We want to add a self-driving cart to the catalogue, for small warehouses and assembly shops. It drives under a loaded rack, lifts it on a turntable, carries it off and sets it down. The cart turns on the spot underneath while the rack keeps its heading, because the aisles are tight. I expect about 100 a year. It's a middle-priced product: buyers compare it with a person and a pallet truck, but they won't forgive breakdowns. We have a normal sheet-metal, welding and machine shop with coating and some printing, and the usual suppliers for castings, mouldings, gears, grinding, electronics and drive parts.

The racks are fixed: 1.2 m square, 1.1 m clear between the legs both ways, 325 mm clear underneath. Payload is 200 kg, with its centre up to 0.9 m above the floor. Lift the feet at least 20 mm, within 10 s, and make a quarter turn within 5 s. It should travel at 0.8 m/s or better, forwards and backwards, along the magnetic floor tape and tags that customers already have. Floors are dry indoor concrete with 5 mm joints and 5 % ramps. People walk around it, so it has to notice them, have a stop within reach on both sides, and stop from full speed with a full load within 0.3 m.

It runs on 48 V for an 8 hour shift and tops itself up at our dock. The dock presses two sprung contacts against the cart's right side, one above the other, 41 mm apart, their middle 212 mm above the floor, at 20 A. One person must be able to swap the battery. Keep the cart under 200 kg so that a small workshop crane can pick it up for service.

**Design reasoning**

**Turning inside the rack's legs**

The rack decides most of this cart. To turn under it, the cart has to spin about the table's axis inside a 1.1 m circle. A steered drive wheel in front with fixed wheels 255 mm behind the middle would pivot about those rear wheels. With an 888 mm cart the front corner would then sweep √(699² + 228²) = 735 mm, a 1.47 m circle, so that layout is out. I put two driven wheels at mid-length, on the table's own cross axis, and castors near the corners. The bumper's corners are the farthest points, at √(444² + 228²) = 499 mm, so the cart sweeps 998 mm.

The disc's top is at 305 mm when down, 20 mm under the rack. Where a 5 % ramp begins, with the rack square to the travel, a leg 0.6 m from the middle is up to 365 mm ahead of the leading castor's contact, so the floor there rises 18 mm towards the foot. A 50 mm stroke lifts the feet 30 mm and leaves 12.

**Grip with and without a load**

The cart weighs about 160 kg empty and 360 kg laden. With six wheels in a rigid frame, a dip could leave the drive wheels hanging. Plain sprung drive wheels press equally hard in both states. Set for the empty cart at 340 N a tyre, they would stop the laden one at 0.6 × 680 / 360 = 1.1 m/s². From 0.8 m/s that takes 0.28 m on the level, which leaves relay and brakes next to nothing, and 0.5 m down a 5 % ramp. Set for the laden cart, at about 560 N a tyre, they would leave only some 110 N on each castor when empty.

So each drive wheel shares a rocker with a front castor. The pivot is 160 mm ahead of the wheel and 110 mm behind the castor's swivel. The frame rests on the two pivots and the rear castors, and the payload adds 1962 × 275/435 × 90/250 = 446 N to the tyres. That makes about 560 N each. The rockers swing 2.7° each way, so a tyre follows the floor about 10 mm above or below the castors' line. A light spring on each tail adds grip when empty. At full drop a motor dips about 1 mm below the base plate's top face, so the plate has a 2.5 mm recess there.

The price is that the pivots become the forward tipping line. Load and frame hold the cart down with (200 + 135) × 9.81 × 0.16, about 520 N m. A stop from 0.97 m/s in 0.2 m, harder than friction 0.6 allows, is 2.35 m/s². With the load's centre at 0.9 m it tips with 200 × 2.35 × 0.835 = 392 N m, plus about 40 from the frame.

Each wheel has a 400 W servo and a 25:1 hub reducer whose own bearings carry the wheel. 1.27 N m × 25, less losses, is 28 N m, or 720 N for the pair at the 155 mm tyres. A 5 % ramp with 2 % rolling drag needs 360 × 9.81 × 0.07 = 247 N. At 3000 rpm the cart does 0.97 m/s; the drives hold it to 0.8, for the stop.

**Fifty millimetres up, with an uneven load**

Payload and moving table come to about 225 kg, or 2.2 kN. A scissor folded to 10° would need 2.2 / tan 10° = 12.5 kN to start. A central ball screw sees only the load. Its nut turns in a spindle on two angular-contact bearings and the screw rises with the table.

The screw can't resist tilt, so four posts with 60 mm bronze bushes slide on 30 mm hardened shafts. With the load over the disc's edge they take 1962 × 0.25 = 490 N m. A quarter of that bends each free shaft at 123,000 / 2,651 = 46 MPa. The bushes' 0.1 mm play lets the disc's edge sink about 0.4 mm.

A 200 W servo drives the nut through 10:1 and 3:1, at 8 mm/s. With a centred load it needs under 0.1 N m of its 0.64, but the turntable uses the same motor, so one spare serves both. The drive's current limit holds the lift to 6 kN rated. A ball screw runs back, so the motor's brake holds the load.

The table turns on a sealed crossed-roller ring with internal teeth, 200:1 from its motor. A 1.2 m square, 200 kg rack has about 48 kg m², so reaching 45°/s in one second takes 38 N m against 60 rated. A bearing in the lifted plate spares the gearbox much of the pinion's tooth force.

**Making a hundred a year**

Dies and moulds for large parts won't pay at this volume, so the structure is laser-cut steel. The mass limit allows that; aluminium would save weight I don't need to save. The base is 10 mm plate with welded 8 mm ribs, and the lift legs' seats are skimmed after welding. The 2 mm skin has rolled corners, is welded as one shell and screwed on from below. Posts and spindle are turned, and the guide shafts are cut from hardened, ground shafting; gears are hobbed and case-hardened. The disc is 10 mm aluminium. Polyurethane tyres are moulded onto grooved, knurled rims, a small mould that does pay.

**Power, people and cables**

The 48 V, 24 Ah battery slides in from the left behind a magnetic hatch, held by a bar with two screws. Two copper strips on the right side meet the dock's contacts. A contactor and a diode keep them dead away from the dock.

A laser scanner sits in a full-width slot at each end, with a bumper below it and a stop button on each side. All go to a safety relay that acts without the control board. Tape sensors hang at both ends, 30 mm above the floor, and a tag reader looks down near the front. A key switch behind the hatch frees the wheel brakes for pushing.

Looms run in ducts on the side ribs. The wheel motors' leads have slack for the rockers, and the turntable motor's leads flex 25 mm each way from mid-stroke. The disc carries nothing electric, so it needs no slip ring.

**Putting it together**

Floor sensors and ducts go into the welded frame first, then the drive units, the battery tray and the panels. The lift is built on the bench, lowered in and bolted from below. The skin comes down over everything with its fittings in place, and battery, deck and disc follow. For service, disc and deck come off and the cart hangs from four eyes in the side ribs.

**Check against the brief**

- Rack: met. 20 mm free above the disc, feet lifted 30 mm, 998 mm swept.
- 200 kg, centre at 0.9 m: met by calculation for a centred load, 520 against 430 N m. That the rack stays put on the painted disc isn't shown: the same stop needs friction 2.35 / 9.81 = 0.24 there. It has to be measured before release, and the disc faced with rubber if it falls short.
- Lift and quarter turn: met by calculation, about 6 s and 3 s.
- Speed: met on the level by calculation, 0.97 m/s both ways, held to 0.8 for the stop. Missed down ramps, where the stop calls for less; whoever set the brief has still to say whether that will do.
- Stop within 0.3 m: to be tested on the level. From 0.97 m/s friction 0.6 would give 0.25 m, and up to 0.27 m in reverse, and each 10 ms that relay and brakes take to respond would add 10 mm. Down a 5 % ramp 1.87 − 0.49 = 1.38 m/s² would make 0.34 m. So the drives hold the cart to 0.8 m/s, which brings the level stop in reverse to 0.27 × (0.8 / 0.97)² = 0.18 m and leaves relay and brakes some 140 ms. Missed down a 5 % ramp: reverse's 1.74 − 0.49 = 1.25 m/s² still makes 0.8² / 2.5 = 0.26 m, which leaves them only some 50 ms, so the cart must go slower there, at a speed that has to be found by test.
- Ramps and 5 mm joints: force is ample; joints to be tested. The 65 mm castors may need a run at anything higher.
- Tape, tags and dock: met in layout. The strips' centres lie at 191.5 and 232.5 mm.
- 8 hours: to be tested. 1,152 Wh allows 144 W on average, and the controls can take 86 of it and the flank scanners 6, plus radio stop, load cells and the converter's losses. A 96 W converter would leave 4 for radio stop and load cells, so the 24 V converter gives 120 W, which leaves 28. Driving laden on the level takes 360 × 9.81 × 0.02 × 0.8 = 57 W before losses, more than the 52 left of the 144, so steady work leans on the dock; how long it must stand there in a shift has to be worked out.
- Battery swap by one person: met, 11.5 kg and two screws.
- Mass: met by estimate, 160 kg.
- People: stops on both sides, met for the cart alone. Missed under a rack, where they lie 0.31 m in from its edge. Each rack needs a radio stop button on both sides, acting on the safety relay of any cart near it, to spare people reaching under. Detection missed: the scanners don't see along the flanks, and a carried rack stands out 156 mm past the bumpers. Each flank needs a scanner, and with a rack aboard the travel fields must reach past it between its legs; places and relay inputs for the scanners and the radio stops' receiver have to be worked out.
- Breakdowns: not shown. The lives of bearings, gears, ball screw and tyres have to be worked out for a customer's shifts, and a laden cart run over joints and ramps to prove them.
- Price: not costed. Parts and hours have to be added up before release, and set against a person with a pallet truck.

Two more weak spots need a cure. The gap between disc and deck closes from 55 to 5 mm with no guard, so the lift must only come down with nobody beside it. The disc needs a skirt that closes the gap at every height, and the deck a hole wide enough to let it down; its room over the looms has to be worked out. And a load more than about 45 mm ahead of centre uses up the tipping margin in a hard stop at 0.9 m, so racks must be loaded evenly. Load cells over the rear castors must keep the cart from driving off with too little weight there; that limit has to be worked out.

The model that follows has none of these yet. Its release waits for all of them:

- disc skirt, the deck's wider hole, and castor load cells
- flank scanners, travel fields that reach past the rack, and radio stops on the racks
- a lower speed limit down ramps

design.py (build123d, millimetres) builds the pieces and their assembly, and ends with product, the parts list, where each made piece names the folder of its shop programs. Its other words: bodies: what moves as one, the first standing still; joins: how the copies of a body hold; joints: a tree, each at 0 in the pose drawn; stops: copies that meet at the end of a range; couples: gears, screws, belts and cables; rolls: how it runs on the floor; springs: their two ends; cables: drawn only; order: each copy with the way it comes from, and how far; show: about six seconds of the product at work; along: threaded on before the wire is fixed; carries: the load of its use; yearly: how many are made in a year; spec: the ratings, loads, sizes and flows of such a product; drives: what moves each axis; tools: tool points with their payload. Part 1 of 4:

FILE: design.py
"""Autonomous transport cart with a lifting turntable. The front is at -x, the battery hatch at -y."""
import math

from build123d import *


# ---------------------------------------------------------------- screws
PITCH = {3: 0.5, 4: 0.7, 5: 0.8, 6: 1, 8: 1.25, 10: 1.5}
TAP_DRILL = {3: 2.5, 4: 3.3, 5: 4.2, 6: 5, 8: 6.8, 10: 8.5}
CLEAR = {3: 3.4, 4: 4.5, 5: 5.5, 6: 6.6, 8: 9, 10: 11}
WIDE = {4: 5, 5: 6, 6: 7.5}  # clearance where the thread lies in a weldment, or a piece finds its own place
SINK = {3: 6.8, 4: 9, 5: 11.2, 6: 13.5, 8: 18, 10: 22.4}  # ISO 10642
CAP_HEAD = {3: 5.5, 4: 7, 5: 8.5, 6: 10, 8: 13, 10: 16}  # ISO 4762
BUTTON_HEAD = {3: (5.7, 1.65), 4: (7.6, 2.2), 5: (9.5, 2.75), 6: (10.5, 3.3), 8: (14, 4.4), 10: (17.5, 5.5)}  # ISO 7380
KEY_AF, CAP_KEY_AF = {3: 2, 4: 2.5, 5: 3, 6: 4, 8: 5, 10: 6}, {3: 2.5, 4: 3, 5: 4, 6: 5, 8: 6, 10: 8}
WASHER_5, WASHER_6 = (5.3, 10, 1), (6.4, 12, 1.6)  # ISO 7089
CLINCH = {3: (4.2, 6.3, 1.5), 4: (5.4, 7.9, 2), 5: (6.4, 8.7, 2)}  # self-clinching nuts: hole, body, height
DOWEL_D, DOWEL_L, DOWEL_PRESS, DOWEL_SLIP = 6, 12, 5.97, 6.03
DOWEL_SLOT = 1  # by this a dowel's slot is longer than wide
LEAD = 0.5  # lead-in chamfer
EDGE_BREAK = 0.3  # on cut edges that a hand meets
SEAM = 0.1  # gap at a weld
SLIP = 0.04  # play of a pilot in its bore
TIGHT, BUSH_TIGHT, TUBE_TIGHT = 0.02, 0.03, 0.05  # interference of a bearing's ground seat, of an r6 bush in H7, and of the pivot's tube
SLIDING = 0.01  # play of the bearing ring that slides to its place
LEFT, RIGHT, FRONT, REAR = -1, 1, -1, 1
BOTH = (-1, 1)


def grid(x, y, cx=0, cy=0):
    """Four spots, x and y from a centre."""
    return [(cx + a * x, cy + b * y) for a in BOTH for b in BOTH]


def ring(circle, count, first=0, cx=0, cy=0):
    """Spots evenly round a bolt circle."""
    turns = [math.radians(first + 360 * k / count) for k in range(count)]
    return [(cx + circle / 2 * math.cos(a), cy + circle / 2 * math.sin(a)) for a in turns]


# ---------------------------------------------------------------- skin
LENGTH, WIDTH, CORNER_R = 800, 570, 65
SKIRT_Z, DECK_Z, SKIN_T = 30, 290, 2
SKIN_WELD_Y = WIDTH / 2 - CORNER_R - 5  # ground flush
SLOT_X, SLOT_Z0, SLOT_Z1, SLOT_R = 325, 88, 160, 3
LIGHT_X, LIGHT_Y, LIGHT_Z, LIGHT_H = 330, 170, 203.5, 19
LENS_T, LENS_LAP, STRIP_T, STRIP_H, STRIP_SHORT = 3, 7, 3, 12, 2
ARCH_R, ARCH_Z, ARCH_Y = 84, 78, 221
WELL_R = ARCH_R + 3  # behind the skin the arch leaves room for the tyre's rise
HATCH_X, HATCH_Z, HATCH_W, HATCH_H, HATCH_R, HATCH_GAP = 205, 153, 208, 118, 14, 1
PULL_W, PULL_H, PULL_CUP, PULL_STUD = 100, 20, (76, 17), 45
PAD_W, PAD_H, PAD_T, MAGNET_D, MAGNET_IN = 20, 38, 3, 6, 11  # the four magnets hold with about 25 N together
STOP_X, STOP_Z, POCKET_W, POCKET_R, POCKET_DEPTH = -276, 245, 58, 6, 24
PANEL_HOLE = 22.3  # IEC 60947-5-1
LEFT_BUTTONS = [(-212 + 35 * k, 255) for k in range(3)]
RIGHT_BUTTONS = [(-195, 258 - 32 * k) for k in range(3)]
BREAKER_X, BREAKER_Z, BREAKER_NOSE, BREAKER_SCREWS = -139, 221, (18, 45), grid(17.5, 13)
PUCK_Y, PUCK_Z, PUCK_D, PUCK_H = 55, 262, 48, 16
DOCK_X, DOCK_Z = 122, 233
SPEAKER_Z, SPEAKER_W, SPEAKER_T, SPEAKER_CAN, SPEAKER_SCREWS = 236, 82, 15, 60, grid(33, 33)
BUMPER_Z, BUMPER_L, BUMPER_H, BUMPER_DEPTH = 45, 456, 30, 44
BUMPER_RAIL, BUMPER_SEAM, BUMPER_CHANNEL, BUMPER_BUNG = 8, 1, (12, 12, 6), (7, 10, 0.8)
BUMPER_SCREWS, BUMPER_LEAD, BUMPER_INLET = (-190, -60, 60, 190), (105, 0), (12, 14)  # the contact strip's M12 connector, IEC 61076-2-101
BUMPER_PLUG_D, BUMPER_PLUG_L, BUMPER_PLUG_ON, BUMPER_PLUG_HOLE = 15, 42, 8, 18  # the plug on it passes the hole in the skin
SCANNER_X, SCANNER_W, SCANNER_BASE, SCANNER_H, SCANNER_EAR = 363, 62, 32, 70, 4
SCANNER_SCREWS, SCANNER_LEAD_Z = grid(16, 39), 112
SCANNER_FEET = [(SCANNER_X + x, y) for x, y in SCANNER_SCREWS]
LINER_HOLE, FRONT_LINER_HOLES = 6, [(y, 108) for y in (-63, 63)]
REAR_LINER_HOLES = FRONT_LINER_HOLES + [(y, 97) for y in (-158, 158)]
CHARGE_X, CHARGE_Z, CHARGE_W, CHARGE_H, CHARGE_T = 225, 212, 160, 65, 10
BAR_L, BAR_H, BAR_T, BAR_OFF, BAR_SCREWS = 154, 20, 4, 20.5, (-60, 0, 60)
CHARGE_FIX, CHARGE_CBORE = [(-49, 0), (49, 0)], (14, 6.5)
CHARGE_SLEEVE, STRIP_Z, BACKING_T = 8, CHARGE_T - BAR_T + 0.5, 4
CHARGE_BACK, TERMINAL_T, TERMINAL_L, TERMINAL_BARREL = SKIN_T + BACKING_T, 1, 20, (6, 8)  # DIN 46234 5-6
CHARGE_STUDS = [(x, s * BAR_OFF) for s in BOTH for x in BAR_SCREWS]
LUG_STUDS, END_STUDS = [p for p in CHARGE_STUDS if p[0] == 0], [p for p in CHARGE_STUDS if p[0] != 0]  # the middle stud of each strip carries the current
SLEEVE_PROUD = 1.5  # more than the powder coat and 8% on both acetal sheets
DECK_T, DECK_GAP, DECK_HOLE = 3, 0.8, 280
DECK_SCREWS = grid(369, 252) + grid(384, 104) + grid(173, 265)
RAIL_W, RAIL_T = 28, 4
LUG_W, LUG_L, LUG_T, LUG_HOLE = 30, 27, 6, 15
SIDE_LUG_XS, END_LUG_Y = (-323, -205, 115, 323), 160  # the outer ones stand under the backs of the scanner slots
INNER_X, INNER_Y = LENGTH / 2 - SKIN_T, WIDTH / 2 - SKIN_T
LUG_SCREWS = [(x, s * (INNER_Y - SEAM - LUG_HOLE)) for x in SIDE_LUG_XS for s in BOTH] + grid(INNER_X - SEAM - LUG_HOLE, END_LUG_Y)

# ---------------------------------------------------------------- frame
BASE_T, BASE_GAP = 10, 1
BASE_Z = SKIRT_Z + BASE_T
RIB_T, FRAME_Z = 8, 90
CROSS_X, CROSS_L, FRONT_RIB_L, CROSS_WAYS = 172, 530, 290, (-75, 0, 85)
SIDE_RIB_Y, SIDE_RIB_Z, RIB_WINDOW = 135, 142, (104, 120)
RIB_OUT, RIB_IN = SIDE_RIB_Y + RIB_T / 2, SIDE_RIB_Y - RIB_T / 2
MAST_X, MAST_W = -145, 28
EYE_XS, EYE_Z, EYE_D = (MAST_X, 85), 268, 12  # four lifting eyes round the centre of mass, for shackles with a 10 mm pin
DUCT_L, DUCT_W, DUCT_H, DUCT_Z, DUCT_WALL, DUCT_SCREWS = 140, 25, 40, 130, 1.5, (-50, 50)
CLIP_T, CLIP_W, CLIP_REACH = 1.5, 10, 11
WHEEL_LEAD_D, TABLE_LEAD_D, SIGNAL_LEAD_D = 9, 7, 5  # screened: 4 x 1 + 2 x 0.5 mm2, 4 x 0.5 + 2 x 0.25 mm2, and an encoder's pairs
DRIVE_LEAD_D = 8  # 2 x 2.5 mm2
CASTOR_X, CASTOR_Y, CASTOR_D, CASTOR_TRAIL, CASTOR_PLATE, CASTOR_WELL = 255, 185, 65, 20, 96, 130
FRONT_CASTOR_X = -270
CASTOR_SPOTS = [(x, s * CASTOR_Y) for x in (FRONT_CASTOR_X, CASTOR_X) for s in BOTH]
CASTOR_SCREWS, CASTOR_PLATE_T, CASTOR_H = grid(38, 38), 4, FRAME_Z - RIB_T
BRIDGE_END, BRIDGE_W, BRIDGE_R = 305, 136, 10
BRIDGE_START = CROSS_X + RIB_T / 2
BRIDGE_L, BRIDGE_X = BRIDGE_END - BRIDGE_START, (BRIDGE_END + BRIDGE_START) / 2
BRIDGE_TAPS = [(x, y) for x in (190, 240) for y in (-20, 20)]
DECKING_SCREWS = [(x, s * (CASTOR_Y + y)) for x, y in BRIDGE_TAPS if y < 0 for s in BOTH]
WHEEL_WELL_Y = 178
SUMP_W, SUMP_Y, SUMP_DEPTH, SUMP_R = 62, 54, 2.5, 8  # a recess in the base plate, into which a wheel's motor dips
TAPE_X, TAPE_SIZE, TAPE_Z, TAPE_SCREWS = 338, (24, 180, 35), SKIRT_Z, [(12, -50), (12, 50)]
TAPE_CLEAR = 30  # no steel lies nearer to a tape sensor's face
TAPE_TOP, TAPE_LEAD = TAPE_Z + TAPE_SIZE[2], (-75, 55)
TAPE_FOOT, TAPE_WEB, TAPE_W, TAPE_FEET = 50, -4, 120, [(-44, -25), (-44, 25)]
READER_X, READER_W, READER_H, READER_FLANGE, READER_SCREWS = -240, 76, 32, (104, 4), grid(45, 45)
SHEET_T, SHEET_R = 3, 3

# ---------------------------------------------------------------- drive wheels
# Each rocker is a bogie: it carries a drive wheel behind its pivot and a front castor ahead of it, and the frame rests on both pivots and the rear castors.
# So the tyres bear a third of the laden weight, and follow the floor 10 mm above or below the line of the castors.
# The pivots are the frame's forward tipping line: with the rated load 520 N m hold it down, against 430 in a brake stop with the load's centre 0.9 m high.
# All wheels stay down with that centre up to 1.05 m high, and at rest with it anywhere on the disc
TYRE_D, TYRE_W, RIM_D, HUB_D, STEP_D, CAP_D = 155, 44, 138, 106, 92, 82
AXLE_Z = TYRE_D / 2
RIM_FACE_Y, HUB_FACE_Y, STEP_FACE_Y, CAP_FACE_Y = 267, 269, 274, 281
RIM_SCREWS, RIM_CBORE = ring(122, 6, 90), (11, 7)
RIM_GROOVES, RIM_GROOVE_DEPTH = [(12, 18), (26, 32)], 1.5  # they key the tyre
CAP_SCREWS, CAP_PLUGS = ring(68, 3, 90), ring(68, 3, 30)
HUB_FLANGE_D, HUB_FLANGE_Y, HUB_FLANGE_T = 131, 222, 10
RIM_LIP = HUB_FLANGE_Y + HUB_FLANGE_T - (RIM_FACE_Y - TYRE_W)
WHEEL_RATIO, REDUCER_SCREWS = 25, ring(88, 6)
SERVO_W, SERVO_PILOT, SERVO_SHAFT, SERVO_SHAFT_L, SERVO_FLANGE = 60, 50, 14, 30, 8  # 60 mm servo flange
SERVO_SCREWS, SERVO_PLUGS, PLUG_H = ring(70, 4, 45), (35, 80), 14
WHEEL_SERVO_L, SMALL_SERVO_L = 128, 108
ROCKER_Y, ROCKER_T, ROCKER_TOP, ROCKER_BOTTOM, ROCKER_BOSS = 200, 20, 54, 48, 22
PIVOT_X, PIVOT_Z, PIN_D, BUSH_D, BUSH_L, BUSH_FLANGE = -160, 65, 16, 22, 17, (29, 3)
TUBE_D, TUBE_SEAT, TUBE_L = 34, 30, 60
PIVOT_Y = ROCKER_Y - ROCKER_T / 2 + TUBE_L / 2  # between the tracks of tyre and castor
LEDGE_X0, LEDGE_X1, LEDGE_H, LEDGE_SCREWS, LEDGE_TAP = -216, PIVOT_X - 16, 26, (-205, -188), 16
ARM_T, ARM_END_X = 12, LEDGE_X1 - 2
SPRING_X, NOSE_X, NOSE_Z0, NOSE_Z1, NOSE_HOLE = 98, 113, 61, 78, 15
CLEVIS_X0, CLEVIS_X1, CLEVIS_W, CLEVIS_H, CLEVIS_SLOT_X = -55, 17, 98, 44, -32  # from the pin; its +x looks ahead
CLEVIS_GAP, CLEVIS_STEP, CLEVIS_TIE = TUBE_L + 2 * BUSH_FLANGE[1] + 0.2, 30, 10
CLEVIS_SCREWS, CLEVIS_TAP = grid(13, 41, cx=-30), 14
CLEVIS_DOWELS, DOWEL_OUT = [(-43, -20), (-43, 20)], 4
PIN_HEAD, PIN_GROOVE, PIN_SCREWS, PIN_SCREW_L = (24, 4), (12, 1.35), [(0, -41), (0, 41)], 10  # DIN 6799
SEAT_D, SEAT_T, SEAT_SPIGOT, SPRING_CAP_T, SLEEVE_D, SLEEVE_BORE = 34, 3, (23, 6), 4, 20, 10.5
SPRING_WIRE, SPRING_D, SPRING_COILS, SPRING_FREE, SPRING_L = 3, 30, 10, 85, 66  # 80 N as fitted, which adds 100 N to the tyre's load for the empty cart's grip
JAM_NUT_H, JAM_NUT_AF = 8.4, 16
ROCKER_SWING = math.atan((NOSE_Z0 - BASE_Z - JAM_NUT_H) / (SPRING_X - PIVOT_X + JAM_NUT_AF / 2))
SLEEVE_L = round(SPRING_L - SEAT_SPIGOT[1] - (SPRING_X - PIVOT_X + SLEEVE_D / 2) * math.tan(ROCKER_SWING), 1)
SPRING_Z = NOSE_Z1 + SEAT_T

# ---------------------------------------------------------------- lift and turntable
STROKE, OVERRUN = 50, 1  # the limit sensors end the stroke, the hard stops lie beyond them
DISC_D, DISC_T, DISC_Z, DISC_EDGE = 500, 10, 305, 2
DISC_SCREWS, DISC_CBORE = ring(240, 6), (15, 6)
FLATTEN = 0.5  # ground off each of the two plates that the slewing ring lies between
PLATE_D, PLATE_T, PLATE_Z = 268, 12 - FLATTEN, 259
POST_D, POSTS = 55, grid(74, 74)
RECESS = 2  # depth of the pilots for posts and pillar
TABLE_Z, TABLE_T, TABLE_W, TABLE_R = 120, 12, 216, 20
TABLE_TOP = TABLE_Z + TABLE_T
LEG_D, LEG_HEAD, LEG_BORE_DEPTH, LEG_SCREWS, LEG_SCREW_TAP = 50, (62, 20), 45, ring(51, 3), 10
LEG_SPIGOT, SHAFT_PIN, SHAFT_PIN_D, SHAFT_PIN_PLAY = (36, 11), [(-10, 0)], 5, 0.3
SHAFT_D, SHAFT_TAP, SHAFT_FOOT_TAP, SHAFT_Z = 30, 16, 18, TABLE_Z - LEG_BORE_DEPTH
LEG_SEAT, BUFFER_T = (52, 0.5), 3
LEG_Z, POST_Z = BASE_Z - LEG_SEAT[1], TABLE_TOP + BUFFER_T + OVERRUN
POST_L = PLATE_Z + RECESS - POST_Z
GUIDE_D, GUIDE_L, GUIDE_PLAY = 40, 60, 0.1  # the play that is left after pressing
NECK_Z, NECK_T, NECK_D, POST_BORE = 61, 4, 31, 37
POST_SCREWS, POST_TAP, POST_CBORE, POST_FLOAT = ring(46, 4), 10, (11, 5.5), 1  # the posts find their place on the shafts before their screws are tightened
SHAFT_TOP = POST_Z + NECK_Z + NECK_T + STROKE + OVERRUN
STOP_WASHER, END_WASHER = (36, 6, 8), (22, 4, 5)  # across, thick, screw
MODULE, PINION_TEETH, GEAR_TEETH, RING_TEETH, BACKLASH = 2, 18, 54, 90, 0.1
GEAR_CENTRES = MODULE * (GEAR_TEETH + PINION_TEETH) / 2
RING_CENTRES = MODULE * (RING_TEETH - PINION_TEETH) / 2
COLLAR_L, PINION_HUB, PINION_FACE = 5, (28, 9), 16.5
STEADY_BORE, STEADY_D, STEADY_W = 25, 37, 7
PINION_L = PINION_HUB[1] + PINION_FACE
PINION_KEY, GEAR_KEY, SCREW_KEY = (5, 9.3), (8, 18.3), (6, 11.8)  # DIN 6885: width, reach from the axis
GEARBOX_PILOT, GEARBOX_SCREWS, GEARBOX_INPUT = 40, ring(52, 4, 45), 38
LIFT_RATIO, TURN_RATIO, GEARBOX_DROP, GEARBOX_SPIGOT = 10, 40, 80, 3
BEARING_BORE, BEARING_D, BEARING_W = 35, 62, 14  # 7007
PILLAR_D, PILLAR_L, PILLAR_BORE, PILLAR_SCREWS, PILLAR_TAP = 80, 55, 55, ring(71, 6, 30), 12
PILLAR_Z, TABLE_BORE = TABLE_TOP - RECESS, 52
DISTANCE_D, DISTANCE_BORE, DISTANCE_L = 42, 35.1, PILLAR_L - 2 * BEARING_W
GEAR_FACE, GEAR_HUB, GEAR_BORE = 16, (44, 12), 30
GEAR_Z = PILLAR_Z - GEAR_HUB[1] - GEAR_FACE
GUARD_H, GUARD_WALL, GUARD_RADII, GUARD_BOSS, GUARD_SCREWS = 32, 2, (60.5, 24.5), 12, [(61, -20), (-86, -26), (-86, 26)]
LOCK_NUT = (45, 7, 1.5)  # KM6, M30 x 1.5
SPINDLE_Z, SPINDLE_BORE, SPINDLE_FLOOR, SHOULDER = GEAR_Z - 10, 27, 136, (44, 2)
CUP_D, CUP_TOP, CUP_DEPTH, CUP_TAP = 64, 235, 42, 12
KEY_L, KEY_H, KEY_SINK, KEY_Z = 20, 7, 4, GEAR_Z + 14
NUT_D, NUT_L, NUT_FLANGE, NUT_FLATS, NUT_CIRCLE = 40, 51, (62, 10), 48, 51  # SFU2505, DIN 69051
NUT_SCREWS = [ring(NUT_CIRCLE, 8)[k] for k in (0, 1, 3, 4, 5, 7)]
SCREW_D, SCREW_LEAD, SCREW_Z, JOURNAL_D = 25, 5, 140, 18
RING_Z, RING_H, RING_STEP, RING_RACE = PLATE_Z + PLATE_T, 15.5, 1.5, 228
RING_CBORE = (11, 7.5)
OUTER_SCREWS, OUTER_DOWELS = ring(252, 8, 22.5), ring(252, 2)
INNER_SCREWS, INNER_DOWELS = ring(208, 6, 30), ring(208, 2)
TURN_PLATE_Z, TURN_PLATE_BORE = RING_Z + RING_STEP + RING_H, 190
TURN_PLATE_T = DISC_Z - DISC_T - TURN_PLATE_Z
ZERO_SENSOR = (-27, -100)
LIMIT_X, LIMIT_Y, LIMIT_Z, LIMIT_W, LIMIT_FOOT, LIMIT_FEET = 84, -12, 160, 36, 30, [(-9, 20), (9, 20)]
LIMIT_SET, FINGER_H = 3, 14
FLAG_X, FLAG_Y, FLAG_W, FLAG_FOOT, FLAG_FEET = 68, -36, 40, 30, [(-10, 20), (10, 20)]

# ---------------------------------------------------------------- battery and electrics
BATTERY_W, BATTERY_H, BATTERY_Y0, BATTERY_Y1 = 156, 108, -240, 200
TRAY_W, TRAY_TOP, TRAY_Y0, TRAY_Y1, TRAY_FLANGE = 160, 212, -244, 203, 18
TRAY_END, TRAY_END_W, TRAY_END_H = 212, 120, 60
TRAY_TAP_X, LOCK_Z, LOCK_H, LOCK_T, LOCK_PAD_T = 93, 135, 26, 6, 6
LOCK_SCREWS = [(s * TRAY_TAP_X, 0) for s in BOTH]
TRAY_TAPS = grid(TRAY_TAP_X, 190, cy=-20)
RUNNER_X, RUNNER_W, RUNNER_T, RUNNER_SCREWS = 62, 20, 5, (-CASTOR_Y, 0, CASTOR_Y)
RUNNER_Y0, RUNNER_Y1, RAMP_ANGLE, RAMP_LIP = 2 - INNER_Y, 195, 20, 0.8  # the ramp starts just under the hatch's sill
RUNNER_Y = (BATTERY_Y0 + BATTERY_Y1) / 2
BATTERY_Z = FRAME_Z + SHEET_T + RUNNER_T
SOCKET_Z, SOCKET_WINDOW, SOCKET_SCREWS = 125, (44, 24), [(-32, 0), (32, 0)]
SOCKET_GAP, SOCKET_GRIP = 5, 12  # the pack stands off the socket's nose by twice what the buffers give when it is shoved home at 0.5 m/s
END_STOP_D, END_STOP_H, END_STOP_STUD, END_STOPS = 20, TRAY_END - BATTERY_Y1, 12, [(s * 49, 110 - SOCKET_Z) for s in BOTH]
RELEASE_X, RELEASE_Z, RELEASE_HOLE, RELEASE_BODY, RELEASE_BUSH = -95, 175, 12.2, (16, 30), 11  # the key switch that frees the brakes, on the tray's front ear
SPACER_D, SPACER_L = 14, 68  # the panel stands clear of the castor arms' swing
PANEL_X, PANEL_L, PANEL_W, PANEL_T, PANEL_NOTCH = -240, 160, 490, 4, (20, 84)
PANEL_TOP, PANEL_FEET = BASE_Z + SPACER_L + PANEL_T, grid(50, 95, PANEL_X)
DRIVE_YS, DRIVE_SIZE, DRIVE_EAR = (-125, -65, 65, 125), (130, 36, 75), 70
CONTACTOR_XS, CONTACTOR_D, CONTACTOR_H, CONTACTOR_EAR = (-275, -230), 40, 50, 27
DIN_Y, DIN_L, DIN_W, DIN_H, DIN_SCREW = 205, 150, 35, 7.5, 65  # EN 60715
RELAY_X, MONITOR_X, CONVERTER_X, FUSE_X, BLOCK_X, PRECHARGE_X = -270, -213.5, -183, -205, -265, -178
RELAY_SIZE, MONITOR_SIZE, CONVERTER_SIZE = (90, 90, 100), (22.5, 90, 100), (32, 90, 90)
FUSE_SIZE, BLOCK_SIZE, PRECHARGE_SIZE = (27, 70, 60), (64, 70, 50), (17.5, 70, 60)
CHOPPER_X, CHOPPER_SIZE, CHOPPER_EAR = -182, (40, 56, 36), 34
DRIVE_SCREWS = [(PANEL_X + a * DRIVE_EAR, y) for y in DRIVE_YS for a in BOTH]
CONTACTOR_SCREWS = [(x, s * CONTACTOR_EAR) for x in CONTACTOR_XS for s in BOTH]
CHOPPER_SCREWS = [(CHOPPER_X, s * CHOPPER_EAR) for s in BOTH]
DIN_SCREWS = grid(DIN_SCREW, DIN_Y, PANEL_X)
LID_TOP = TRAY_TOP + SHEET_T
BOARD_X, BOARD_Y, BOARD_SIZE, BOARD_STANDOFF = 215, -70, (100, 160, 1.6), 10
BOARD_HOLES = [(x, y) for x in (-45, 45) for y in (-75, 0, 75)]
BOARD_Z = TRAY_TOP + BOARD_STANDOFF
BOARD_PLUGS = {
    "left buttons": (-43, -57), "right buttons": (-43, -32), "drive bus": (-43, -13), "safety": (-43, 16), "upper limit": (-43, 42), "lower limit": (-43, 54), "zero": (-30, 73),
    "supply": (-28, -73), "front lights": (-14, -73), "front bus": (4, -73), "rear lights": (28, -73), "service": (-10, 73), "fields": (7, 73), "charge coil": (23, 73),
    "rear bus": (43, -55), "speaker": (43, -35), "battery bus": (43, 20), "docking": (43, 36), "wireless": (43, 54),
}
RADIO_X, RADIO_Y, RADIO_SIZE, RADIO_EAR = 245, 100, (70, 90, 26), 51
CHARGE_SWITCH = (165, 130)
DIODE_X, DIODE_Y, DIODE_SIZE, DIODE_EAR = 150, 55, (40, 30, 16), 21

LOW = (Align.CENTER, Align.CENTER, Align.MIN)
HIGH = (Align.CENTER, Align.CENTER, Align.MAX)
FLIP = Rot(180, 0, 0)


# ---------------------------------------------------------------- planes and common features
def level(z):
    return Plane.XY.offset(z)


def under(z):
    """A face that looks down; its y runs against the product's."""
    return Plane(origin=(0, 0, z), x_dir=(1, 0, 0), z_dir=(0, 0, -1))


def side(s, x, z, y=WIDTH / 2):
    """A face that looks out to side s, with its y up."""
    return Plane(origin=(x, s * y, z), x_dir=(-s, 0, 0), z_dir=(0, s, 0))


def end(e, y, z, x=LENGTH / 2):
    """A face that looks out to end e, with its y up."""
    return Plane(origin=(e * x, y, z), x_dir=(0, e, 0), z_dir=(e, 0, 0))


def outline(points, plane=Plane.XZ):
    with BuildSketch(plane) as s:
        with BuildLine():
            Polyline(*points, close=True)
        make_face()
    return s.sketch


def angle_section(foot, up, plane):
    """A bent angle with its heel at the origin: the foot along +x, the upright along +y."""
    with BuildSketch(plane) as s:
        Rectangle(foot, up, align=Align.MIN)
        with Locations((SHEET_T, SHEET_T)):
            Rectangle(foot, up, align=Align.MIN, mode=Mode.SUBTRACT)
        fillet(s.vertices().sort_by_distance((SHEET_T, SHEET_T, 0))[0], SHEET_R)
        fillet(s.vertices().sort_by_distance((0, 0, 0))[0], SHEET_R + SHEET_T)
    return s.sketch


def plan(inset, z=0):
    """The body's outline from above."""
    with BuildSketch(level(z)) as s:
        RectangleRounded(LENGTH - 2 * inset, WIDTH - 2 * inset, CORNER_R - inset)
    return s.sketch


def toothed(teeth, addendum, dedendum, thinner, z=0):
    """A 20 degree involute wheel, a tooth on +x."""
    pitch_r, pressure = MODULE * teeth / 2, math.radians(20)
    base_r, tip_r, root_r = pitch_r * math.cos(pressure), pitch_r + addendum * MODULE, pitch_r - dedendum * MODULE
    involute = lambda a: math.tan(a) - a
    half = lambda r: (math.pi * MODULE / 2 - thinner) / (2 * pitch_r) + involute(pressure) - involute(math.acos(min(base_r / r, 1)))
    polar = lambda r, a: (r * math.cos(a), r * math.sin(a))
    foot_r, step = max(base_r, root_r + 0.3 * MODULE), 2 * math.pi / teeth
    mid_r, toe = (foot_r + tip_r) / 2, half(foot_r) + 0.2 * MODULE / root_r
    knee_r, knee = root_r + 0.35 * (foot_r - root_r), half(foot_r) + 0.06 * MODULE / root_r
    edges = []
    for k in range(teeth):
        a = k * step
        for way in BOTH:
            edges.append(Edge.make_three_point_arc(*(polar(r, a + way * half(r)) for r in (foot_r, mid_r, tip_r))))
            edges.append(Edge.make_three_point_arc(polar(foot_r, a + way * half(foot_r)), polar(knee_r, a + way * knee), polar(root_r, a + way * toe)))
        edges.append(Edge.make_line(polar(tip_r, a - half(tip_r)), polar(tip_r, a + half(tip_r))))
        edges.append(Edge.make_line(polar(root_r, a + toe), polar(root_r, a + step - toe)))
    with BuildSketch(level(z)) as s:
        add(Face(Wire(edges)))
    return s.sketch


def bores(plane, spots, d, depth):
    with Locations(plane), Locations(*spots):
        Cylinder(d / 2, depth, align=HIGH, mode=Mode.SUBTRACT)


def window(plane, w, h, r, depth):
    with BuildSketch(plane) as s:
        RectangleRounded(w, h, r)
    extrude(s.sketch, amount=-depth, mode=Mode.SUBTRACT)


def drill_depth(m, thread):
    return thread + 3 * PITCH[m]


def blind_holes(plane, spots, d, depth):
    bores(plane, spots, d, depth)
    with Locations(plane.offset(-depth)), Locations(*spots):
        Cone(0, d / 2, d / 2 / math.tan(math.radians(59)), align=HIGH, mode=Mode.SUBTRACT)


def blind_taps(plane, spots, m, thread):
    bores(plane, spots, m, thread)
    blind_holes(plane, spots, TAP_DRILL[m], drill_depth(m, thread))


def countersinks(plane, spots, m, depth):
    bores(plane, spots, CLEAR[m], depth)
    with Locations(plane), Locations(*spots):
        Cone(CLEAR[m] / 2, SINK[m] / 2, (SINK[m] - CLEAR[m]) / 2, align=HIGH, mode=Mode.SUBTRACT)


def pilots(plane, spots, d, depth):
    """Bores that take a spigot of diameter d, each with a lead-in."""
    r = (d + SLIP) / 2
    bores(plane, spots, 2 * r, depth)
    with Locations(plane), Locations(*spots):
        Cone(r, r + LEAD, LEAD, align=HIGH, mode=Mode.SUBTRACT)


def dowel_seats(plane, spots, depth):
    """A hole for the first dowel, and for the second a slot along x that takes up the error in their distance; each has a lead-in."""
    hole, slot = spots
    for across, deep, taper in ((DOWEL_SLIP, depth, 0), (DOWEL_SLIP + 2 * LEAD, LEAD, 45)):
        with BuildSketch(plane) as s:
            with Locations(hole):
                Circle(across / 2)
            with Locations(slot):
                SlotCenterToCenter(DOWEL_SLOT, across)
        extrude(s.sketch, amount=-deep, taper=taper, mode=Mode.SUBTRACT)


def counterbores(plane, spots, m, cbore, depth):
    bores(plane, spots, CLEAR[m], depth)
    bores(plane, spots, *cbore)


def break_mouths(plane, spots, d):
    with Locations(plane), Locations(*spots):
        Cone(d / 2, d / 2 + EDGE_BREAK, EDGE_BREAK, align=HIGH, mode=Mode.SUBTRACT)


def keyway(key, z0, length, mode=Mode.SUBTRACT, play=0.0):
    with Locations((0, 0, z0)):
        Box(key[1] - 5 * play, key[0] - play, length, align=(Align.MIN, Align.CENTER, Align.MIN), mode=mode)


def flipped(spots):
    return [(x, -y) for x, y in spots]


CENTRE = [(0, 0)]


# ---------------------------------------------------------------- skin
def skin_wall(s, buttons):
    """One side of the skin with its two corners, as far as the weld in each end."""
    extrude(plan(0, SKIRT_Z), amount=DECK_Z - SKIRT_Z)
    extrude(plan(SKIN_T, SKIRT_Z), amount=DECK_Z - SKIRT_Z, mode=Mode.SUBTRACT)
    split(bisect_by=side(s, 0, 0, s * SKIN_WELD_Y))
    for e in BOTH:
        window(side(LEFT, e * LENGTH / 2, (SLOT_Z0 + SLOT_Z1) / 2), LENGTH - 2 * SLOT_X, SLOT_Z1 - SLOT_Z0, SLOT_R, WIDTH)
        with Locations(*[(e * LENGTH / 2, a * WIDTH / 2, LIGHT_Z) for a in BOTH]):
            Box(LENGTH - 2 * LIGHT_X, WIDTH - 2 * LIGHT_Y, LIGHT_H, mode=Mode.SUBTRACT)
        bores(end(e, 0, BUMPER_Z), [(y, 0) for y in BUMPER_SCREWS], CLEAR[4], SKIN_T)
    bores(side(s, 0, ARCH_Z), CENTRE, 2 * ARCH_R, SKIN_T)
    Box(2 * ARCH_R, WIDTH, ARCH_Z, align=LOW, mode=Mode.SUBTRACT)
    window(side(s, STOP_X, STOP_Z), POCKET_W, POCKET_W, POCKET_R, SKIN_T)
    for x, z in buttons:
        bores(side(s, x, z), CENTRE, PANEL_HOLE, SKIN_T)


def break_skin_edges(skin, size):
    """By hand, on both faces of the flat sheet. The butt welds' edges stay square, and so do the round holes, which fittings and screws cover."""
    rims = [e for f in skin.faces() if 2 * f.area / f.outer_wire().length > SKIN_T for e in f.edges()]
    if size:
        chamfer([e for e in rims if rims.count(e) == 1 and not e.is_closed and abs(e.center().Y - SKIN_WELD_Y) > SEAM], size)


def make_left_skin(edge_break=EDGE_BREAK):
    with BuildPart() as p:
        skin_wall(LEFT, LEFT_BUTTONS)
        window(side(LEFT, HATCH_X, HATCH_Z), HATCH_W, HATCH_H, HATCH_R, SKIN_T)
        bores(end(FRONT, 0, PUCK_Z), [(-PUCK_Y, 0), (PUCK_Y, 0)], 12.4, SKIN_T)
        bores(end(FRONT, 0, PUCK_Z), CENTRE, 16.4, SKIN_T)
        bores(end(REAR, 0, SPEAKER_Z), CENTRE, SPEAKER_CAN + 2, SKIN_T)
        bores(end(REAR, 0, SPEAKER_Z), SPEAKER_SCREWS, CLEAR[4], SKIN_T)
        for e in BOTH:
            bores(end(e, 0, BUMPER_Z), [BUMPER_LEAD], BUMPER_PLUG_HOLE, SKIN_T)
        break_skin_edges(p, edge_break)
    return p.part


def make_right_skin(edge_break=EDGE_BREAK):
    breaker, charger = side(RIGHT, BREAKER_X, BREAKER_Z), side(RIGHT, CHARGE_X, CHARGE_Z)
    with BuildPart() as p:
        skin_wall(RIGHT, RIGHT_BUTTONS)
        window(breaker, BREAKER_NOSE[0] + 1, BREAKER_NOSE[1] + 1, 1, SKIN_T)
        bores(breaker, BREAKER_SCREWS, CLEAR[3], SKIN_T)
        bores(charger, CHARGE_FIX, CLEAR[6], SKIN_T)
        bores(charger, CHARGE_STUDS, 16, SKIN_T)  # the live nuts stand clear of the steel
        bores(side(RIGHT, DOCK_X, DOCK_Z), CENTRE, 16.4, SKIN_T)
        break_skin_edges(p, edge_break)
    return p.part


def slot_liner(spare_holes):
    """Floor, back and ceiling of a scanner slot, as it lies at the rear."""
    mid, high, deep = (SLOT_Z0 + SLOT_Z1) / 2, SLOT_Z1 - SLOT_Z0, LENGTH - 2 * SLOT_X
    with BuildPart() as p:
        with BuildSketch(side(LEFT, LENGTH / 2, mid, 0)):
            RectangleRounded(deep + 2 * SKIN_T, high + 2 * SKIN_T, SLOT_R + SKIN_T)
            RectangleRounded(deep, high, SLOT_R, mode=Mode.SUBTRACT)
        extrude(amount=WIDTH / 2, both=True)
        extrude(plan(SKIN_T + SEAM), amount=DECK_Z, mode=Mode.INTERSECT)
        bores(level(SLOT_Z0), SCANNER_FEET, CLINCH[3][0], SKIN_T)
        bores(level(SLOT_Z1 + SKIN_T), SCANNER_FEET, 7, SKIN_T)  # for the driver
        bores(end(REAR, 0, 0, SLOT_X), [(0, SCANNER_LEAD_Z)], 12, SKIN_T)
        bores(end(REAR, 0, 0, SLOT_X), spare_holes, LINER_HOLE, SKIN_T)
    return p.part


def make_front_liner():
    return slot_liner(FRONT_LINER_HOLES)


def make_rear_liner():
    return slot_liner(REAR_LINER_HOLES)


def make_wheel_arch():
    with BuildPart() as p:
        with BuildSketch():
            Circle(WELL_R + SKIN_T)
            Circle(WELL_R, mode=Mode.SUBTRACT)
            split(bisect_by=Plane.XZ, keep=Keep.BOTTOM)
            with Locations(*[(s * (WELL_R + SKIN_T / 2), 0) for s in BOTH]):
                Rectangle(SKIN_T, ARCH_Z - BASE_Z - 0.5, align=(Align.CENTER, Align.MAX))
        extrude(amount=INNER_Y - SEAM - ARCH_Y)
    return p.part


DRIVER_NOTCHES = grid(SCANNER_X + SCANNER_SCREWS[-1][0], SCANNER_SCREWS[-1][1])


def make_deck_rail():
    with BuildPart() as p:
        extrude(plan(SKIN_T + SEAM), amount=RAIL_T)
        extrude(plan(SKIN_T + RAIL_W), amount=RAIL_T, mode=Mode.SUBTRACT)
        bores(level(RAIL_T), DECK_SCREWS, 4, RAIL_T)
        bores(level(RAIL_T), DRIVER_NOTCHES, 7, RAIL_T)
    return p.part


def make_skin_lug():
    with BuildPart() as p:
        with BuildSketch():
            with Locations((0, LUG_HOLE - LUG_L / 2)):
                RectangleRounded(LUG_W, LUG_L, 2)
        extrude(amount=LUG_T)
        bores(level(LUG_T), CENTRE, 6, LUG_T)
    return p.part


POCKET_L = POCKET_DEPTH - SKIN_T


def make_stop_pocket():
    with BuildPart() as p:
        with BuildSketch():
            RectangleRounded(POCKET_W + 2 * SKIN_T, POCKET_W + 2 * SKIN_T, POCKET_R + SKIN_T)
            RectangleRounded(POCKET_W, POCKET_W, POCKET_R, mode=Mode.SUBTRACT)
        extrude(amount=POCKET_L)
    return p.part


def make_pocket_floor():
    with BuildPart() as p:
        with BuildSketch():
            RectangleRounded(POCKET_W + SKIN_T, POCKET_W + SKIN_T, POCKET_R + SKIN_T / 2)
            Circle(PANEL_HOLE / 2, mode=Mode.SUBTRACT)
        extrude(amount=SKIN_T)
    return p.part


def make_hatch_stop():
    with BuildPart() as p:
        with BuildSketch():
            with Locations((0, (PAD_H - PAD_W) / 2)):
                RectangleRounded(PAD_W, PAD_H, 4)
            Circle(MAGNET_D / 2 + 0.1, mode=Mode.SUBTRACT)
        extrude(amount=PAD_T)
    return p.part


def make_hatch():
    with BuildPart() as p:
        with BuildSketch():
            RectangleRounded(HATCH_W - 2 * HATCH_GAP, HATCH_H - 2 * HATCH_GAP, HATCH_R - HATCH_GAP)
            RectangleRounded(PULL_CUP[0] + 0.6, PULL_CUP[1] + 0.6, 1, mode=Mode.SUBTRACT)
        extrude(amount=SKIN_T)
        bores(level(SKIN_T), [(s * PULL_STUD, 0) for s in BOTH], CLEAR[3], SKIN_T)
    return p.part


def deck_blank():
    with BuildPart() as p:
        extrude(plan(SKIN_T + DECK_GAP), amount=DECK_T)
        bores(level(DECK_T), CENTRE, DECK_HOLE, DECK_T)
    return p.part


def make_deck():
    with BuildPart() as p:
        add(deck_blank())
        chamfer(p.faces().filter_by(Plane.XY).edges(), EDGE_BREAK)
        bores(level(DECK_T), DECK_SCREWS, WIDE[4], DECK_T)
    return p.part


def corner_band(outer_r, t, h, lap):
    """A band round a corner of the body, about the corner's centre."""
    along_side, along_end = LENGTH / 2 - CORNER_R - LIGHT_X + lap, WIDTH / 2 - CORNER_R - LIGHT_Y + lap
    with BuildPart() as p:
        with BuildSketch():
            Circle(outer_r)
            Circle(outer_r - t, mode=Mode.SUBTRACT)
            Rectangle(outer_r, outer_r, align=Align.MIN, mode=Mode.INTERSECT)
            with Locations((0, outer_r)):
                Rectangle(along_side, t, align=Align.MAX)
            with Locations((outer_r, 0)):
                Rectangle(t, along_end, align=Align.MAX)
        extrude(amount=h / 2, both=True)
    return p.part


def make_lens():
    return corner_band(CORNER_R - SKIN_T - SEAM, LENS_T, LIGHT_H + 2 * LENS_LAP, LENS_LAP)


def make_light_strip():
    return corner_band(CORNER_R - SKIN_T - LENS_T - 2 * SEAM, STRIP_T, STRIP_H, -STRIP_SHORT)


def make_charge_plate():
    with BuildPart() as p:
        Box(CHARGE_W, CHARGE_H, CHARGE_T, align=LOW)
        fillet(p.edges().filter_by(Axis.Z), 2)
        for s in BOTH:
            window(Plane(origin=(0, s * BAR_OFF, CHARGE_T)), BAR_L + 0.4, BAR_H + 0.4, 3, CHARGE_T - STRIP_Z)
        bores(level(CHARGE_T), CHARGE_STUDS, CHARGE_SLEEVE + 0.2, CHARGE_T)
        counterbores(level(CHARGE_T), CHARGE_FIX, 6, CHARGE_CBORE, CHARGE_T)
    return p.part


def make_charge_backing():
    """It covers the skin's inside round the live studs, and the cable lugs stand just clear of it."""
    with BuildPart() as p:
        with BuildSketch():
            RectangleRounded(CHARGE_W, CHARGE_H, 4)
        extrude(amount=BACKING_T)
        bores(level(BACKING_T), CHARGE_STUDS, CHARGE_SLEEVE + 0.2, BACKING_T)
        bores(level(BACKING_T), CHARGE_FIX, CLEAR[6], BACKING_T)
    return p.part


STRIP_SPACER_L = STRIP_Z + CHARGE_BACK
STRIP_SLEEVE_L = STRIP_SPACER_L + SLEEVE_PROUD


def make_strip_sleeve():
    """It reaches through plate and skin, and stands out of the backing: strip, sleeve, cable lug and washer are clamped metal to metal, with no acetal in the joint."""
    return make_tube(CLEAR[5], CHARGE_SLEEVE, STRIP_SLEEVE_L)


def make_strip_spacer():
    """The end studs carry no current: they hold a strip down in its bed, and this keeps them from crushing the acetal."""
    return make_tube(CLEAR[5], CHARGE_SLEEVE, STRIP_SPACER_L)


def make_charge_strip():
    with BuildPart() as p:
        with BuildSketch():
            RectangleRounded(BAR_L, BAR_H, 3)
        extrude(amount=BAR_T)
        countersinks(level(BAR_T), [(x, 0) for x in BAR_SCREWS], 5, BAR_T)
    return p.part


# ---------------------------------------------------------------- frame
def at_clevises(spots):
    return [(PIVOT_X - x, s * PIVOT_Y + y) for s in BOTH for x, y in spots]


BASE_TAPS = {
    4: [(READER_X + x, y) for x, y in READER_SCREWS],
    5: [(e * (TAPE_X + x), y) for e in BOTH for x, y in TAPE_FEET],
    6: PANEL_FEET,
    10: [(SPRING_X, s * ROCKER_Y) for s in BOTH],
}


def base_blank():
    top = level(BASE_T)
    with BuildPart() as p:
        extrude(plan(SKIN_T + BASE_GAP), amount=BASE_T)
        for s in BOTH:
            window(Plane(origin=(0, s * WIDTH / 2, BASE_T)), 2 * ARCH_R, WIDTH - 2 * WHEEL_WELL_Y, 8, BASE_T)
            window(Plane(origin=(s * LENGTH / 2, 0, BASE_T)), LENGTH - 2 * (TAPE_X - TAPE_CLEAR), TAPE_SIZE[1] + 2 * TAPE_CLEAR, 10, BASE_T)
        window(Plane(origin=(READER_X, 0, BASE_T)), READER_W + 2, READER_W + 2, 10, BASE_T)
        bores(top, CASTOR_SPOTS, CASTOR_WELL, BASE_T)
    return p.part


def make_base_plate():
    top = level(BASE_T)
    with BuildPart() as p:
        add(base_blank())
        chamfer(p.faces().filter_by(Plane.XY).edges(), EDGE_BREAK)
        for s in BOTH:
            window(Plane(origin=(0, s * WHEEL_WELL_Y, BASE_T)), SUMP_W, 2 * (WHEEL_WELL_Y - SUMP_Y), SUMP_R, SUMP_DEPTH)
        for d, spots in (*BASE_TAPS.items(), (DOWEL_PRESS, at_clevises(CLEVIS_DOWELS))):
            bores(top, spots, d, BASE_T)
            break_mouths(under(0), flipped(spots), d)
        bores(top, POSTS, *LEG_SEAT)
        countersinks(under(0), at_clevises(CLEVIS_SCREWS), 8, BASE_T)
        countersinks(under(0), LUG_SCREWS, 6, BASE_T)
        countersinks(under(0), POSTS, 10, BASE_T)
    return p.part


def rib_across(length):
    with BuildPart() as p:
        with BuildSketch():
            Rectangle(length, FRAME_Z - BASE_Z, align=(Align.CENTER, Align.MIN))
            with Locations(*[(y, (FRAME_Z - BASE_Z) / 2) for y in CROSS_WAYS]):
                SlotOverall(50, 26, mode=Mode.SUBTRACT)
        extrude(amount=RIB_T / 2, both=True)
    return p.part


def make_cross_rib():
    return rib_across(CROSS_L)


def make_front_rib():
    """It ends short of the rockers."""
    return rib_across(FRONT_RIB_L)


# The P-clips' screws in a side rib: x, z, and the way from the screw to the cable.
WHEEL_CLIPS = [(x, AXLE_Z - CLIP_REACH, (0, 1)) for x in (-118, -130)]
LOOP_Z = PLATE_Z - GEARBOX_DROP + STROKE / 2  # the turntable motor's leads are held at mid-stroke
MAST_CLIPS = [(MAST_X, LOOP_Z - way * CLIP_REACH, (0, way)) for way in BOTH]
RIB_TAPS = [(x, z - BASE_Z) for x, z, _ in WHEEL_CLIPS + MAST_CLIPS] + [(x, DUCT_Z - BASE_Z) for x in DUCT_SCREWS]

def make_side_rib():
    """It bridges the wheel motor and carries a cable duct. Each mast ends in a lifting eye; the front one also holds the cables that rise with the lift."""
    reach, low, high = CROSS_X - RIB_T / 2 - SEAM, FRAME_Z - BASE_Z, SIDE_RIB_Z - BASE_Z
    with BuildPart() as p:
        with BuildSketch():
            Polygon((-reach, 0), (reach, 0), (reach, low), (112, low), (60, high), (-60, high), (MAST_X + MAST_W / 2, low), (-reach, low), align=None)
            with Locations(*[(x, EYE_Z - BASE_Z) for x in EYE_XS]):
                Rectangle(MAST_W, EYE_Z - BASE_Z, align=(Align.CENTER, Align.MAX))
                Circle(MAST_W / 2)
                Circle(EYE_D / 2, mode=Mode.SUBTRACT)
            RectangleRounded(RIB_WINDOW[0], 2 * (RIB_WINDOW[1] - BASE_Z), 10, mode=Mode.SUBTRACT)
        extrude(amount=RIB_T / 2, both=True)
        bores(level(RIB_T / 2), RIB_TAPS, 4, RIB_T)
    return p.part


BRIDGE_CASTOR_TAPS = [(CASTOR_X - BRIDGE_X + x, y) for x, y in CASTOR_SCREWS]
BRIDGE_PANEL_TAPS = [(x - BRIDGE_X, y) for x, y in BRIDGE_TAPS]


def make_castor_bridge():
    high = FRAME_Z - BASE_Z
    with BuildPart() as p:
        with BuildSketch(Plane.YZ):
            RectangleRounded(BRIDGE_W + 2 * RIB_T, 2 * high, BRIDGE_R + RIB_T)
            RectangleRounded(BRIDGE_W, 2 * (high - RIB_T), BRIDGE_R, mode=Mode.SUBTRACT)
        extrude(amount=BRIDGE_L / 2 - SEAM, both=True)
        split(bisect_by=Plane.XY)
        bores(level(high), BRIDGE_CASTOR_TAPS, 8, RIB_T)
        bores(level(high), BRIDGE_PANEL_TAPS, 6, RIB_T)
        bores(level(high), [(HATCH_X + RUNNER_X - BRIDGE_X, 0)], 10, RIB_T)  # clears the tip of a runner's screw
    return p.part


TAPE_BRACKET_H = TAPE_TOP - BASE_Z + SHEET_T


def make_tape_bracket():
    """A Z: the sensor hangs under its top, and comes out through the base plate."""
    top = Plane(origin=(TAPE_WEB - SHEET_T, 0, TAPE_BRACKET_H), x_dir=(1, 0, 0), z_dir=(0, 1, 0))
    with BuildPart() as p:
        extrude(angle_section(TAPE_FOOT, TAPE_BRACKET_H / 2, side(RIGHT, TAPE_WEB, 0, 0)), amount=TAPE_W / 2, both=True)
        extrude(angle_section(TAPE_SIZE[0] - top.origin.X, TAPE_BRACKET_H / 2, top), amount=TAPE_W / 2, both=True)
        bores(level(SHEET_T), TAPE_FEET, CLEAR[5], SHEET_T)
        bores(level(TAPE_BRACKET_H), TAPE_SCREWS, 3, SHEET_T)
    return p.part


# ---------------------------------------------------------------- drive wheels
ROCKER_PIVOT = (PIVOT_X, PIVOT_Z - AXLE_Z)


def rocker_outline(stock=0):
    """From the nose under the spring, over the wheel, to the ledge for the castor's arm; stock is left on that ledge."""
    y0, y1, ledge, (px, py) = NOSE_Z0 - AXLE_Z, NOSE_Z1 - AXLE_Z, CASTOR_H - AXLE_Z, ROCKER_PIVOT
    crown, belly = py + ROCKER_BOSS + 5, py - ROCKER_BOSS
    waist = BASE_Z + CLEVIS_TIE + 5 - AXLE_Z  # over the clevis's tie
    foot = LEDGE_X1 + stock * (px - LEDGE_X1) / (crown - ledge)
    with BuildSketch() as s:
        with BuildLine():
            Polyline((NOSE_X, y0), (NOSE_X, y1), (76, y1), (36, ROCKER_TOP), (-36, ROCKER_TOP), (px, crown), (foot, ledge + stock), (LEDGE_X0, ledge + stock), (LEDGE_X0, ledge - LEDGE_H),
                     (px - 27, ledge - LEDGE_H), (px - 11, belly), (px + 11, belly), (px + 26, waist), (-96, waist), (-40, -ROCKER_BOTTOM), (40, -ROCKER_BOTTOM), (76, y0), close=True)
        make_face()
        fillet([v for v in s.vertices().filter_by_position(Axis.X, LEDGE_X0 + 1, NOSE_X - 1) if abs(v.Y - ledge - stock) > 1], 12)
    return s.sketch


def make_rocker():
    face, ledge = level(ROCKER_T / 2), side(RIGHT, 0, 0, CASTOR_H - AXLE_Z)
    with BuildPart() as p:
        extrude(rocker_outline(), amount=ROCKER_T / 2, both=True)
        chamfer(p.faces().filter_by(Plane.XY).edges(), EDGE_BREAK)
        bores(face, CENTRE, SERVO_PILOT, ROCKER_T)
        bores(face, [ROCKER_PIVOT], TUBE_SEAT, ROCKER_T)
        chamfer([e for e in p.edges().filter_by(GeomType.CIRCLE) if e.is_closed], LEAD)
        bores(face, REDUCER_SCREWS, CLEAR[8], ROCKER_T)
        bores(face, SERVO_SCREWS, 5, ROCKER_T)
        bores(side(RIGHT, SPRING_X, 0, NOSE_Z1 - AXLE_Z), CENTRE, NOSE_HOLE, NOSE_Z1 - NOSE_Z0)
        blind_taps(ledge, [(-x, 0) for x in LEDGE_SCREWS], 8, LEDGE_TAP)
    return p.part


ARM_OFFSET = ROCKER_Y - CASTOR_Y
ARM_HOLES = [(x - FRONT_CASTOR_X, ARM_OFFSET) for x in LEDGE_SCREWS]


def make_castor_arm():
    """About the castor's axis, as it lies on the right; turned over, it is the left one."""
    half, tail = CASTOR_PLATE / 2, ARM_END_X - FRONT_CASTOR_X
    with BuildPart() as p:
        with BuildSketch() as s:
            Polygon((-half, -half), (half, -half), *((tail, ARM_OFFSET + a * ROCKER_T / 2) for a in BOTH), (half, half), (-half, half), align=None)
            fillet(s.vertices(), 8)
        extrude(amount=ARM_T / 2, both=True)
        bores(level(ARM_T / 2), CASTOR_SCREWS, 8, ARM_T)
        bores(level(ARM_T / 2), ARM_HOLES, CLEAR[8], ARM_T)
    return p.part


def make_pivot_tube():
    """Pressed into the rocker up to its shoulder; it holds the two bushes well apart."""
    bore, seat, out = BUSH_D / 2, (TUBE_SEAT + TUBE_TIGHT) / 2, TUBE_D / 2
    with BuildPart() as p:
        revolve(outline([(bore + LEAD, 0), (seat - LEAD, 0), (seat, LEAD), (seat, ROCKER_T), (out, ROCKER_T), (out, TUBE_L), (bore + LEAD, TUBE_L), (bore, TUBE_L - LEAD), (bore, LEAD)]), Axis.Z)
    return p.part


def make_clevis():
    """Two cheeks round the pivot's tube, stepped down behind it and tied together under the rocker."""
    x0, x1, slot = CLEVIS_X0, CLEVIS_X1, CLEVIS_SLOT_X
    with BuildPart() as p:
        extrude(outline([(x0, 0), (x1, 0), (x1, CLEVIS_H), (-x1, CLEVIS_H), (-x1, CLEVIS_STEP), (x0, CLEVIS_STEP)]), amount=CLEVIS_W / 2, both=True)
        with Locations((0, 0, CLEVIS_TIE)):
            Box(2 * CLEVIS_W, CLEVIS_GAP, CLEVIS_H, align=LOW, mode=Mode.SUBTRACT)
        window(Plane(origin=(x1, 0, CLEVIS_H)), 2 * (x1 - slot), CLEVIS_GAP, 10, CLEVIS_H)
        chamfer(p.edges().filter_by(Axis.Z).group_by(Axis.X)[-1].filter_by_position(Axis.Y, -CLEVIS_GAP / 2 - 1, CLEVIS_GAP / 2 + 1), 2 * LEAD)
        blind_taps(under(0), CLEVIS_SCREWS, 8, CLEVIS_TAP)
        dowel_seats(Plane.YX, [(y, x) for x, y in CLEVIS_DOWELS], CLEVIS_TIE)  # the slot lies along the pin, so both dowels hold the wheel's toe
        bores(level(CLEVIS_H), PIN_SCREWS, 6, CLEVIS_H - PIVOT_Z + BASE_Z)
        bores(side(LEFT, 0, PIVOT_Z - BASE_Z, CLEVIS_W / 2), CENTRE, PIN_D, CLEVIS_W)
    return p.part


PIN_R, PIN_L, PIN_GROOVE_Z = PIN_D / 2 - 0.025, CLEVIS_W + 5, CLEVIS_W + 0.2


def make_pivot_pin():
    (head_d, head_t), (groove_d, groove_w) = PIN_HEAD, PIN_GROOVE
    with BuildPart() as p:
        revolve(outline([(0, -head_t), (head_d / 2, -head_t), (head_d / 2, 0), (PIN_R, 0), (PIN_R, PIN_GROOVE_Z), (groove_d / 2, PIN_GROOVE_Z),
                         (groove_d / 2, PIN_GROOVE_Z + groove_w), (PIN_R, PIN_GROOVE_Z + groove_w), (PIN_R, PIN_L - 1), (PIN_R - 1, PIN_L), (0, PIN_L)]), Axis.Z)
    return p.part


BUSH_R, BUSH_BORE_R = (BUSH_D + BUSH_TIGHT) / 2, PIN_D / 2 + 0.01  # the bore as it is after pressing


def make_pivot_bush():
    flange_d, flange_t = BUSH_FLANGE
    with BuildPart() as p:
        revolve(outline([(BUSH_BORE_R, -flange_t), (flange_d / 2, -flange_t), (flange_d / 2, 0), (BUSH_R, 0), (BUSH_R, BUSH_L - LEAD), (BUSH_R - LEAD, BUSH_L), (BUSH_BORE_R, BUSH_L)]), Axis.Z)
    return p.part


def spring_plate(t, spigot_d, spigot_l, bore):
    with BuildPart() as p:
        revolve(outline([(bore / 2, 0), (SEAT_D / 2, 0), (SEAT_D / 2, t), (spigot_d / 2, t), (spigot_d / 2, t + spigot_l - LEAD), (spigot_d / 2 - LEAD, t + spigot_l), (bore / 2, t + spigot_l)]), Axis.Z)
    return p.part


def make_spring_seat():
    return spring_plate(SEAT_T, *SEAT_SPIGOT, NOSE_HOLE)


def make_spring_cap():
    """Its sleeve is the rocker's upper stop."""
    return spring_plate(SPRING_CAP_T, SLEEVE_D, SLEEVE_L, SLEEVE_BORE)


def make_spring():
    with BuildPart() as p:
        Cylinder(SPRING_D / 2, SPRING_L, align=LOW)
        bores(level(SPRING_L), CENTRE, SPRING_D - 2 * SPRING_WIRE, SPRING_L)
    return p.part


RIM_BORE_R, RIM_LIP_R = HUB_D / 2 + 0.03, HUB_FLANGE_D / 2 + 0.5
TYRE_SEAT = [(RIM_D / 2, 0), *((RIM_D / 2 - deep, z) for z0, z1 in RIM_GROOVES for deep, z in ((0, z0), (RIM_GROOVE_DEPTH, z0), (RIM_GROOVE_DEPTH, z1), (0, z1))), (RIM_D / 2, TYRE_W)]  # knurled against creep


def make_rim():
    with BuildPart() as p:
        revolve(outline([(RIM_LIP_R, 0), *TYRE_SEAT, (RIM_BORE_R + LEAD, TYRE_W), (RIM_BORE_R, TYRE_W - LEAD),
                         (RIM_BORE_R, RIM_LIP + LEAD), (RIM_BORE_R + LEAD, RIM_LIP), (RIM_LIP_R, RIM_LIP)]), Axis.Z)
        counterbores(level(TYRE_W), RIM_SCREWS, 6, RIM_CBORE, TYRE_W)
        break_mouths(level(TYRE_W), RIM_SCREWS, RIM_CBORE[0])
        break_mouths(under(0), CENTRE, 2 * RIM_LIP_R)
    return p.part


def make_tyre():
    with BuildPart() as p:
        with BuildSketch(Plane.XZ) as s:
            with BuildLine():
                Polyline((TYRE_D / 2 - 0.4, TYRE_W), *TYRE_SEAT[::-1], (TYRE_D / 2 - 0.4, 0))
                ThreePointArc((TYRE_D / 2 - 0.4, 0), (TYRE_D / 2, TYRE_W / 2), (TYRE_D / 2 - 0.4, TYRE_W))
            make_face()
            fillet(s.vertices().group_by(Axis.X)[-1], 3)
        revolve(axis=Axis.Z)
    return p.part


# ---------------------------------------------------------------- lift and turntable
LEG_L, LEG_BORE_R = TABLE_Z - LEG_Z, (SHAFT_D + SLIP) / 2


def make_lift_leg():
    """Its spigot centres it in the lift base, and its bore alone holds the shaft."""
    (head_d, head_l), spigot, top = LEG_HEAD, LEG_SPIGOT[0] / 2, LEG_L + LEG_SPIGOT[1]
    with BuildPart() as p:
        revolve(outline([(0, 0), (LEG_D / 2 - LEAD, 0), (LEG_D / 2, LEAD), (LEG_D / 2, LEG_L - head_l - (head_d - LEG_D) / 2), (head_d / 2, LEG_L - head_l), (head_d / 2, LEG_L),
                         (spigot, LEG_L), (spigot, top - LEAD), (spigot - LEAD, top), (LEG_BORE_R + LEAD, top), (LEG_BORE_R, top - LEAD), (LEG_BORE_R, LEG_L - LEG_BORE_DEPTH), (0, LEG_L - LEG_BORE_DEPTH)]), Axis.Z)
        bores(under(0), CENTRE, CLEAR[10], LEG_L)
        bores(under(0), SHAFT_PIN, SHAFT_PIN_D + SHAFT_PIN_PLAY, LEG_L - LEG_BORE_DEPTH)
        blind_taps(level(LEG_L), LEG_SCREWS, 5, LEG_SCREW_TAP)
    return p.part


SHAFT_L, SHAFT_PIN_HOLE, SHAFT_PIN_DEPTH = SHAFT_TOP - SHAFT_Z, SHAFT_PIN_D - 0.03, 9
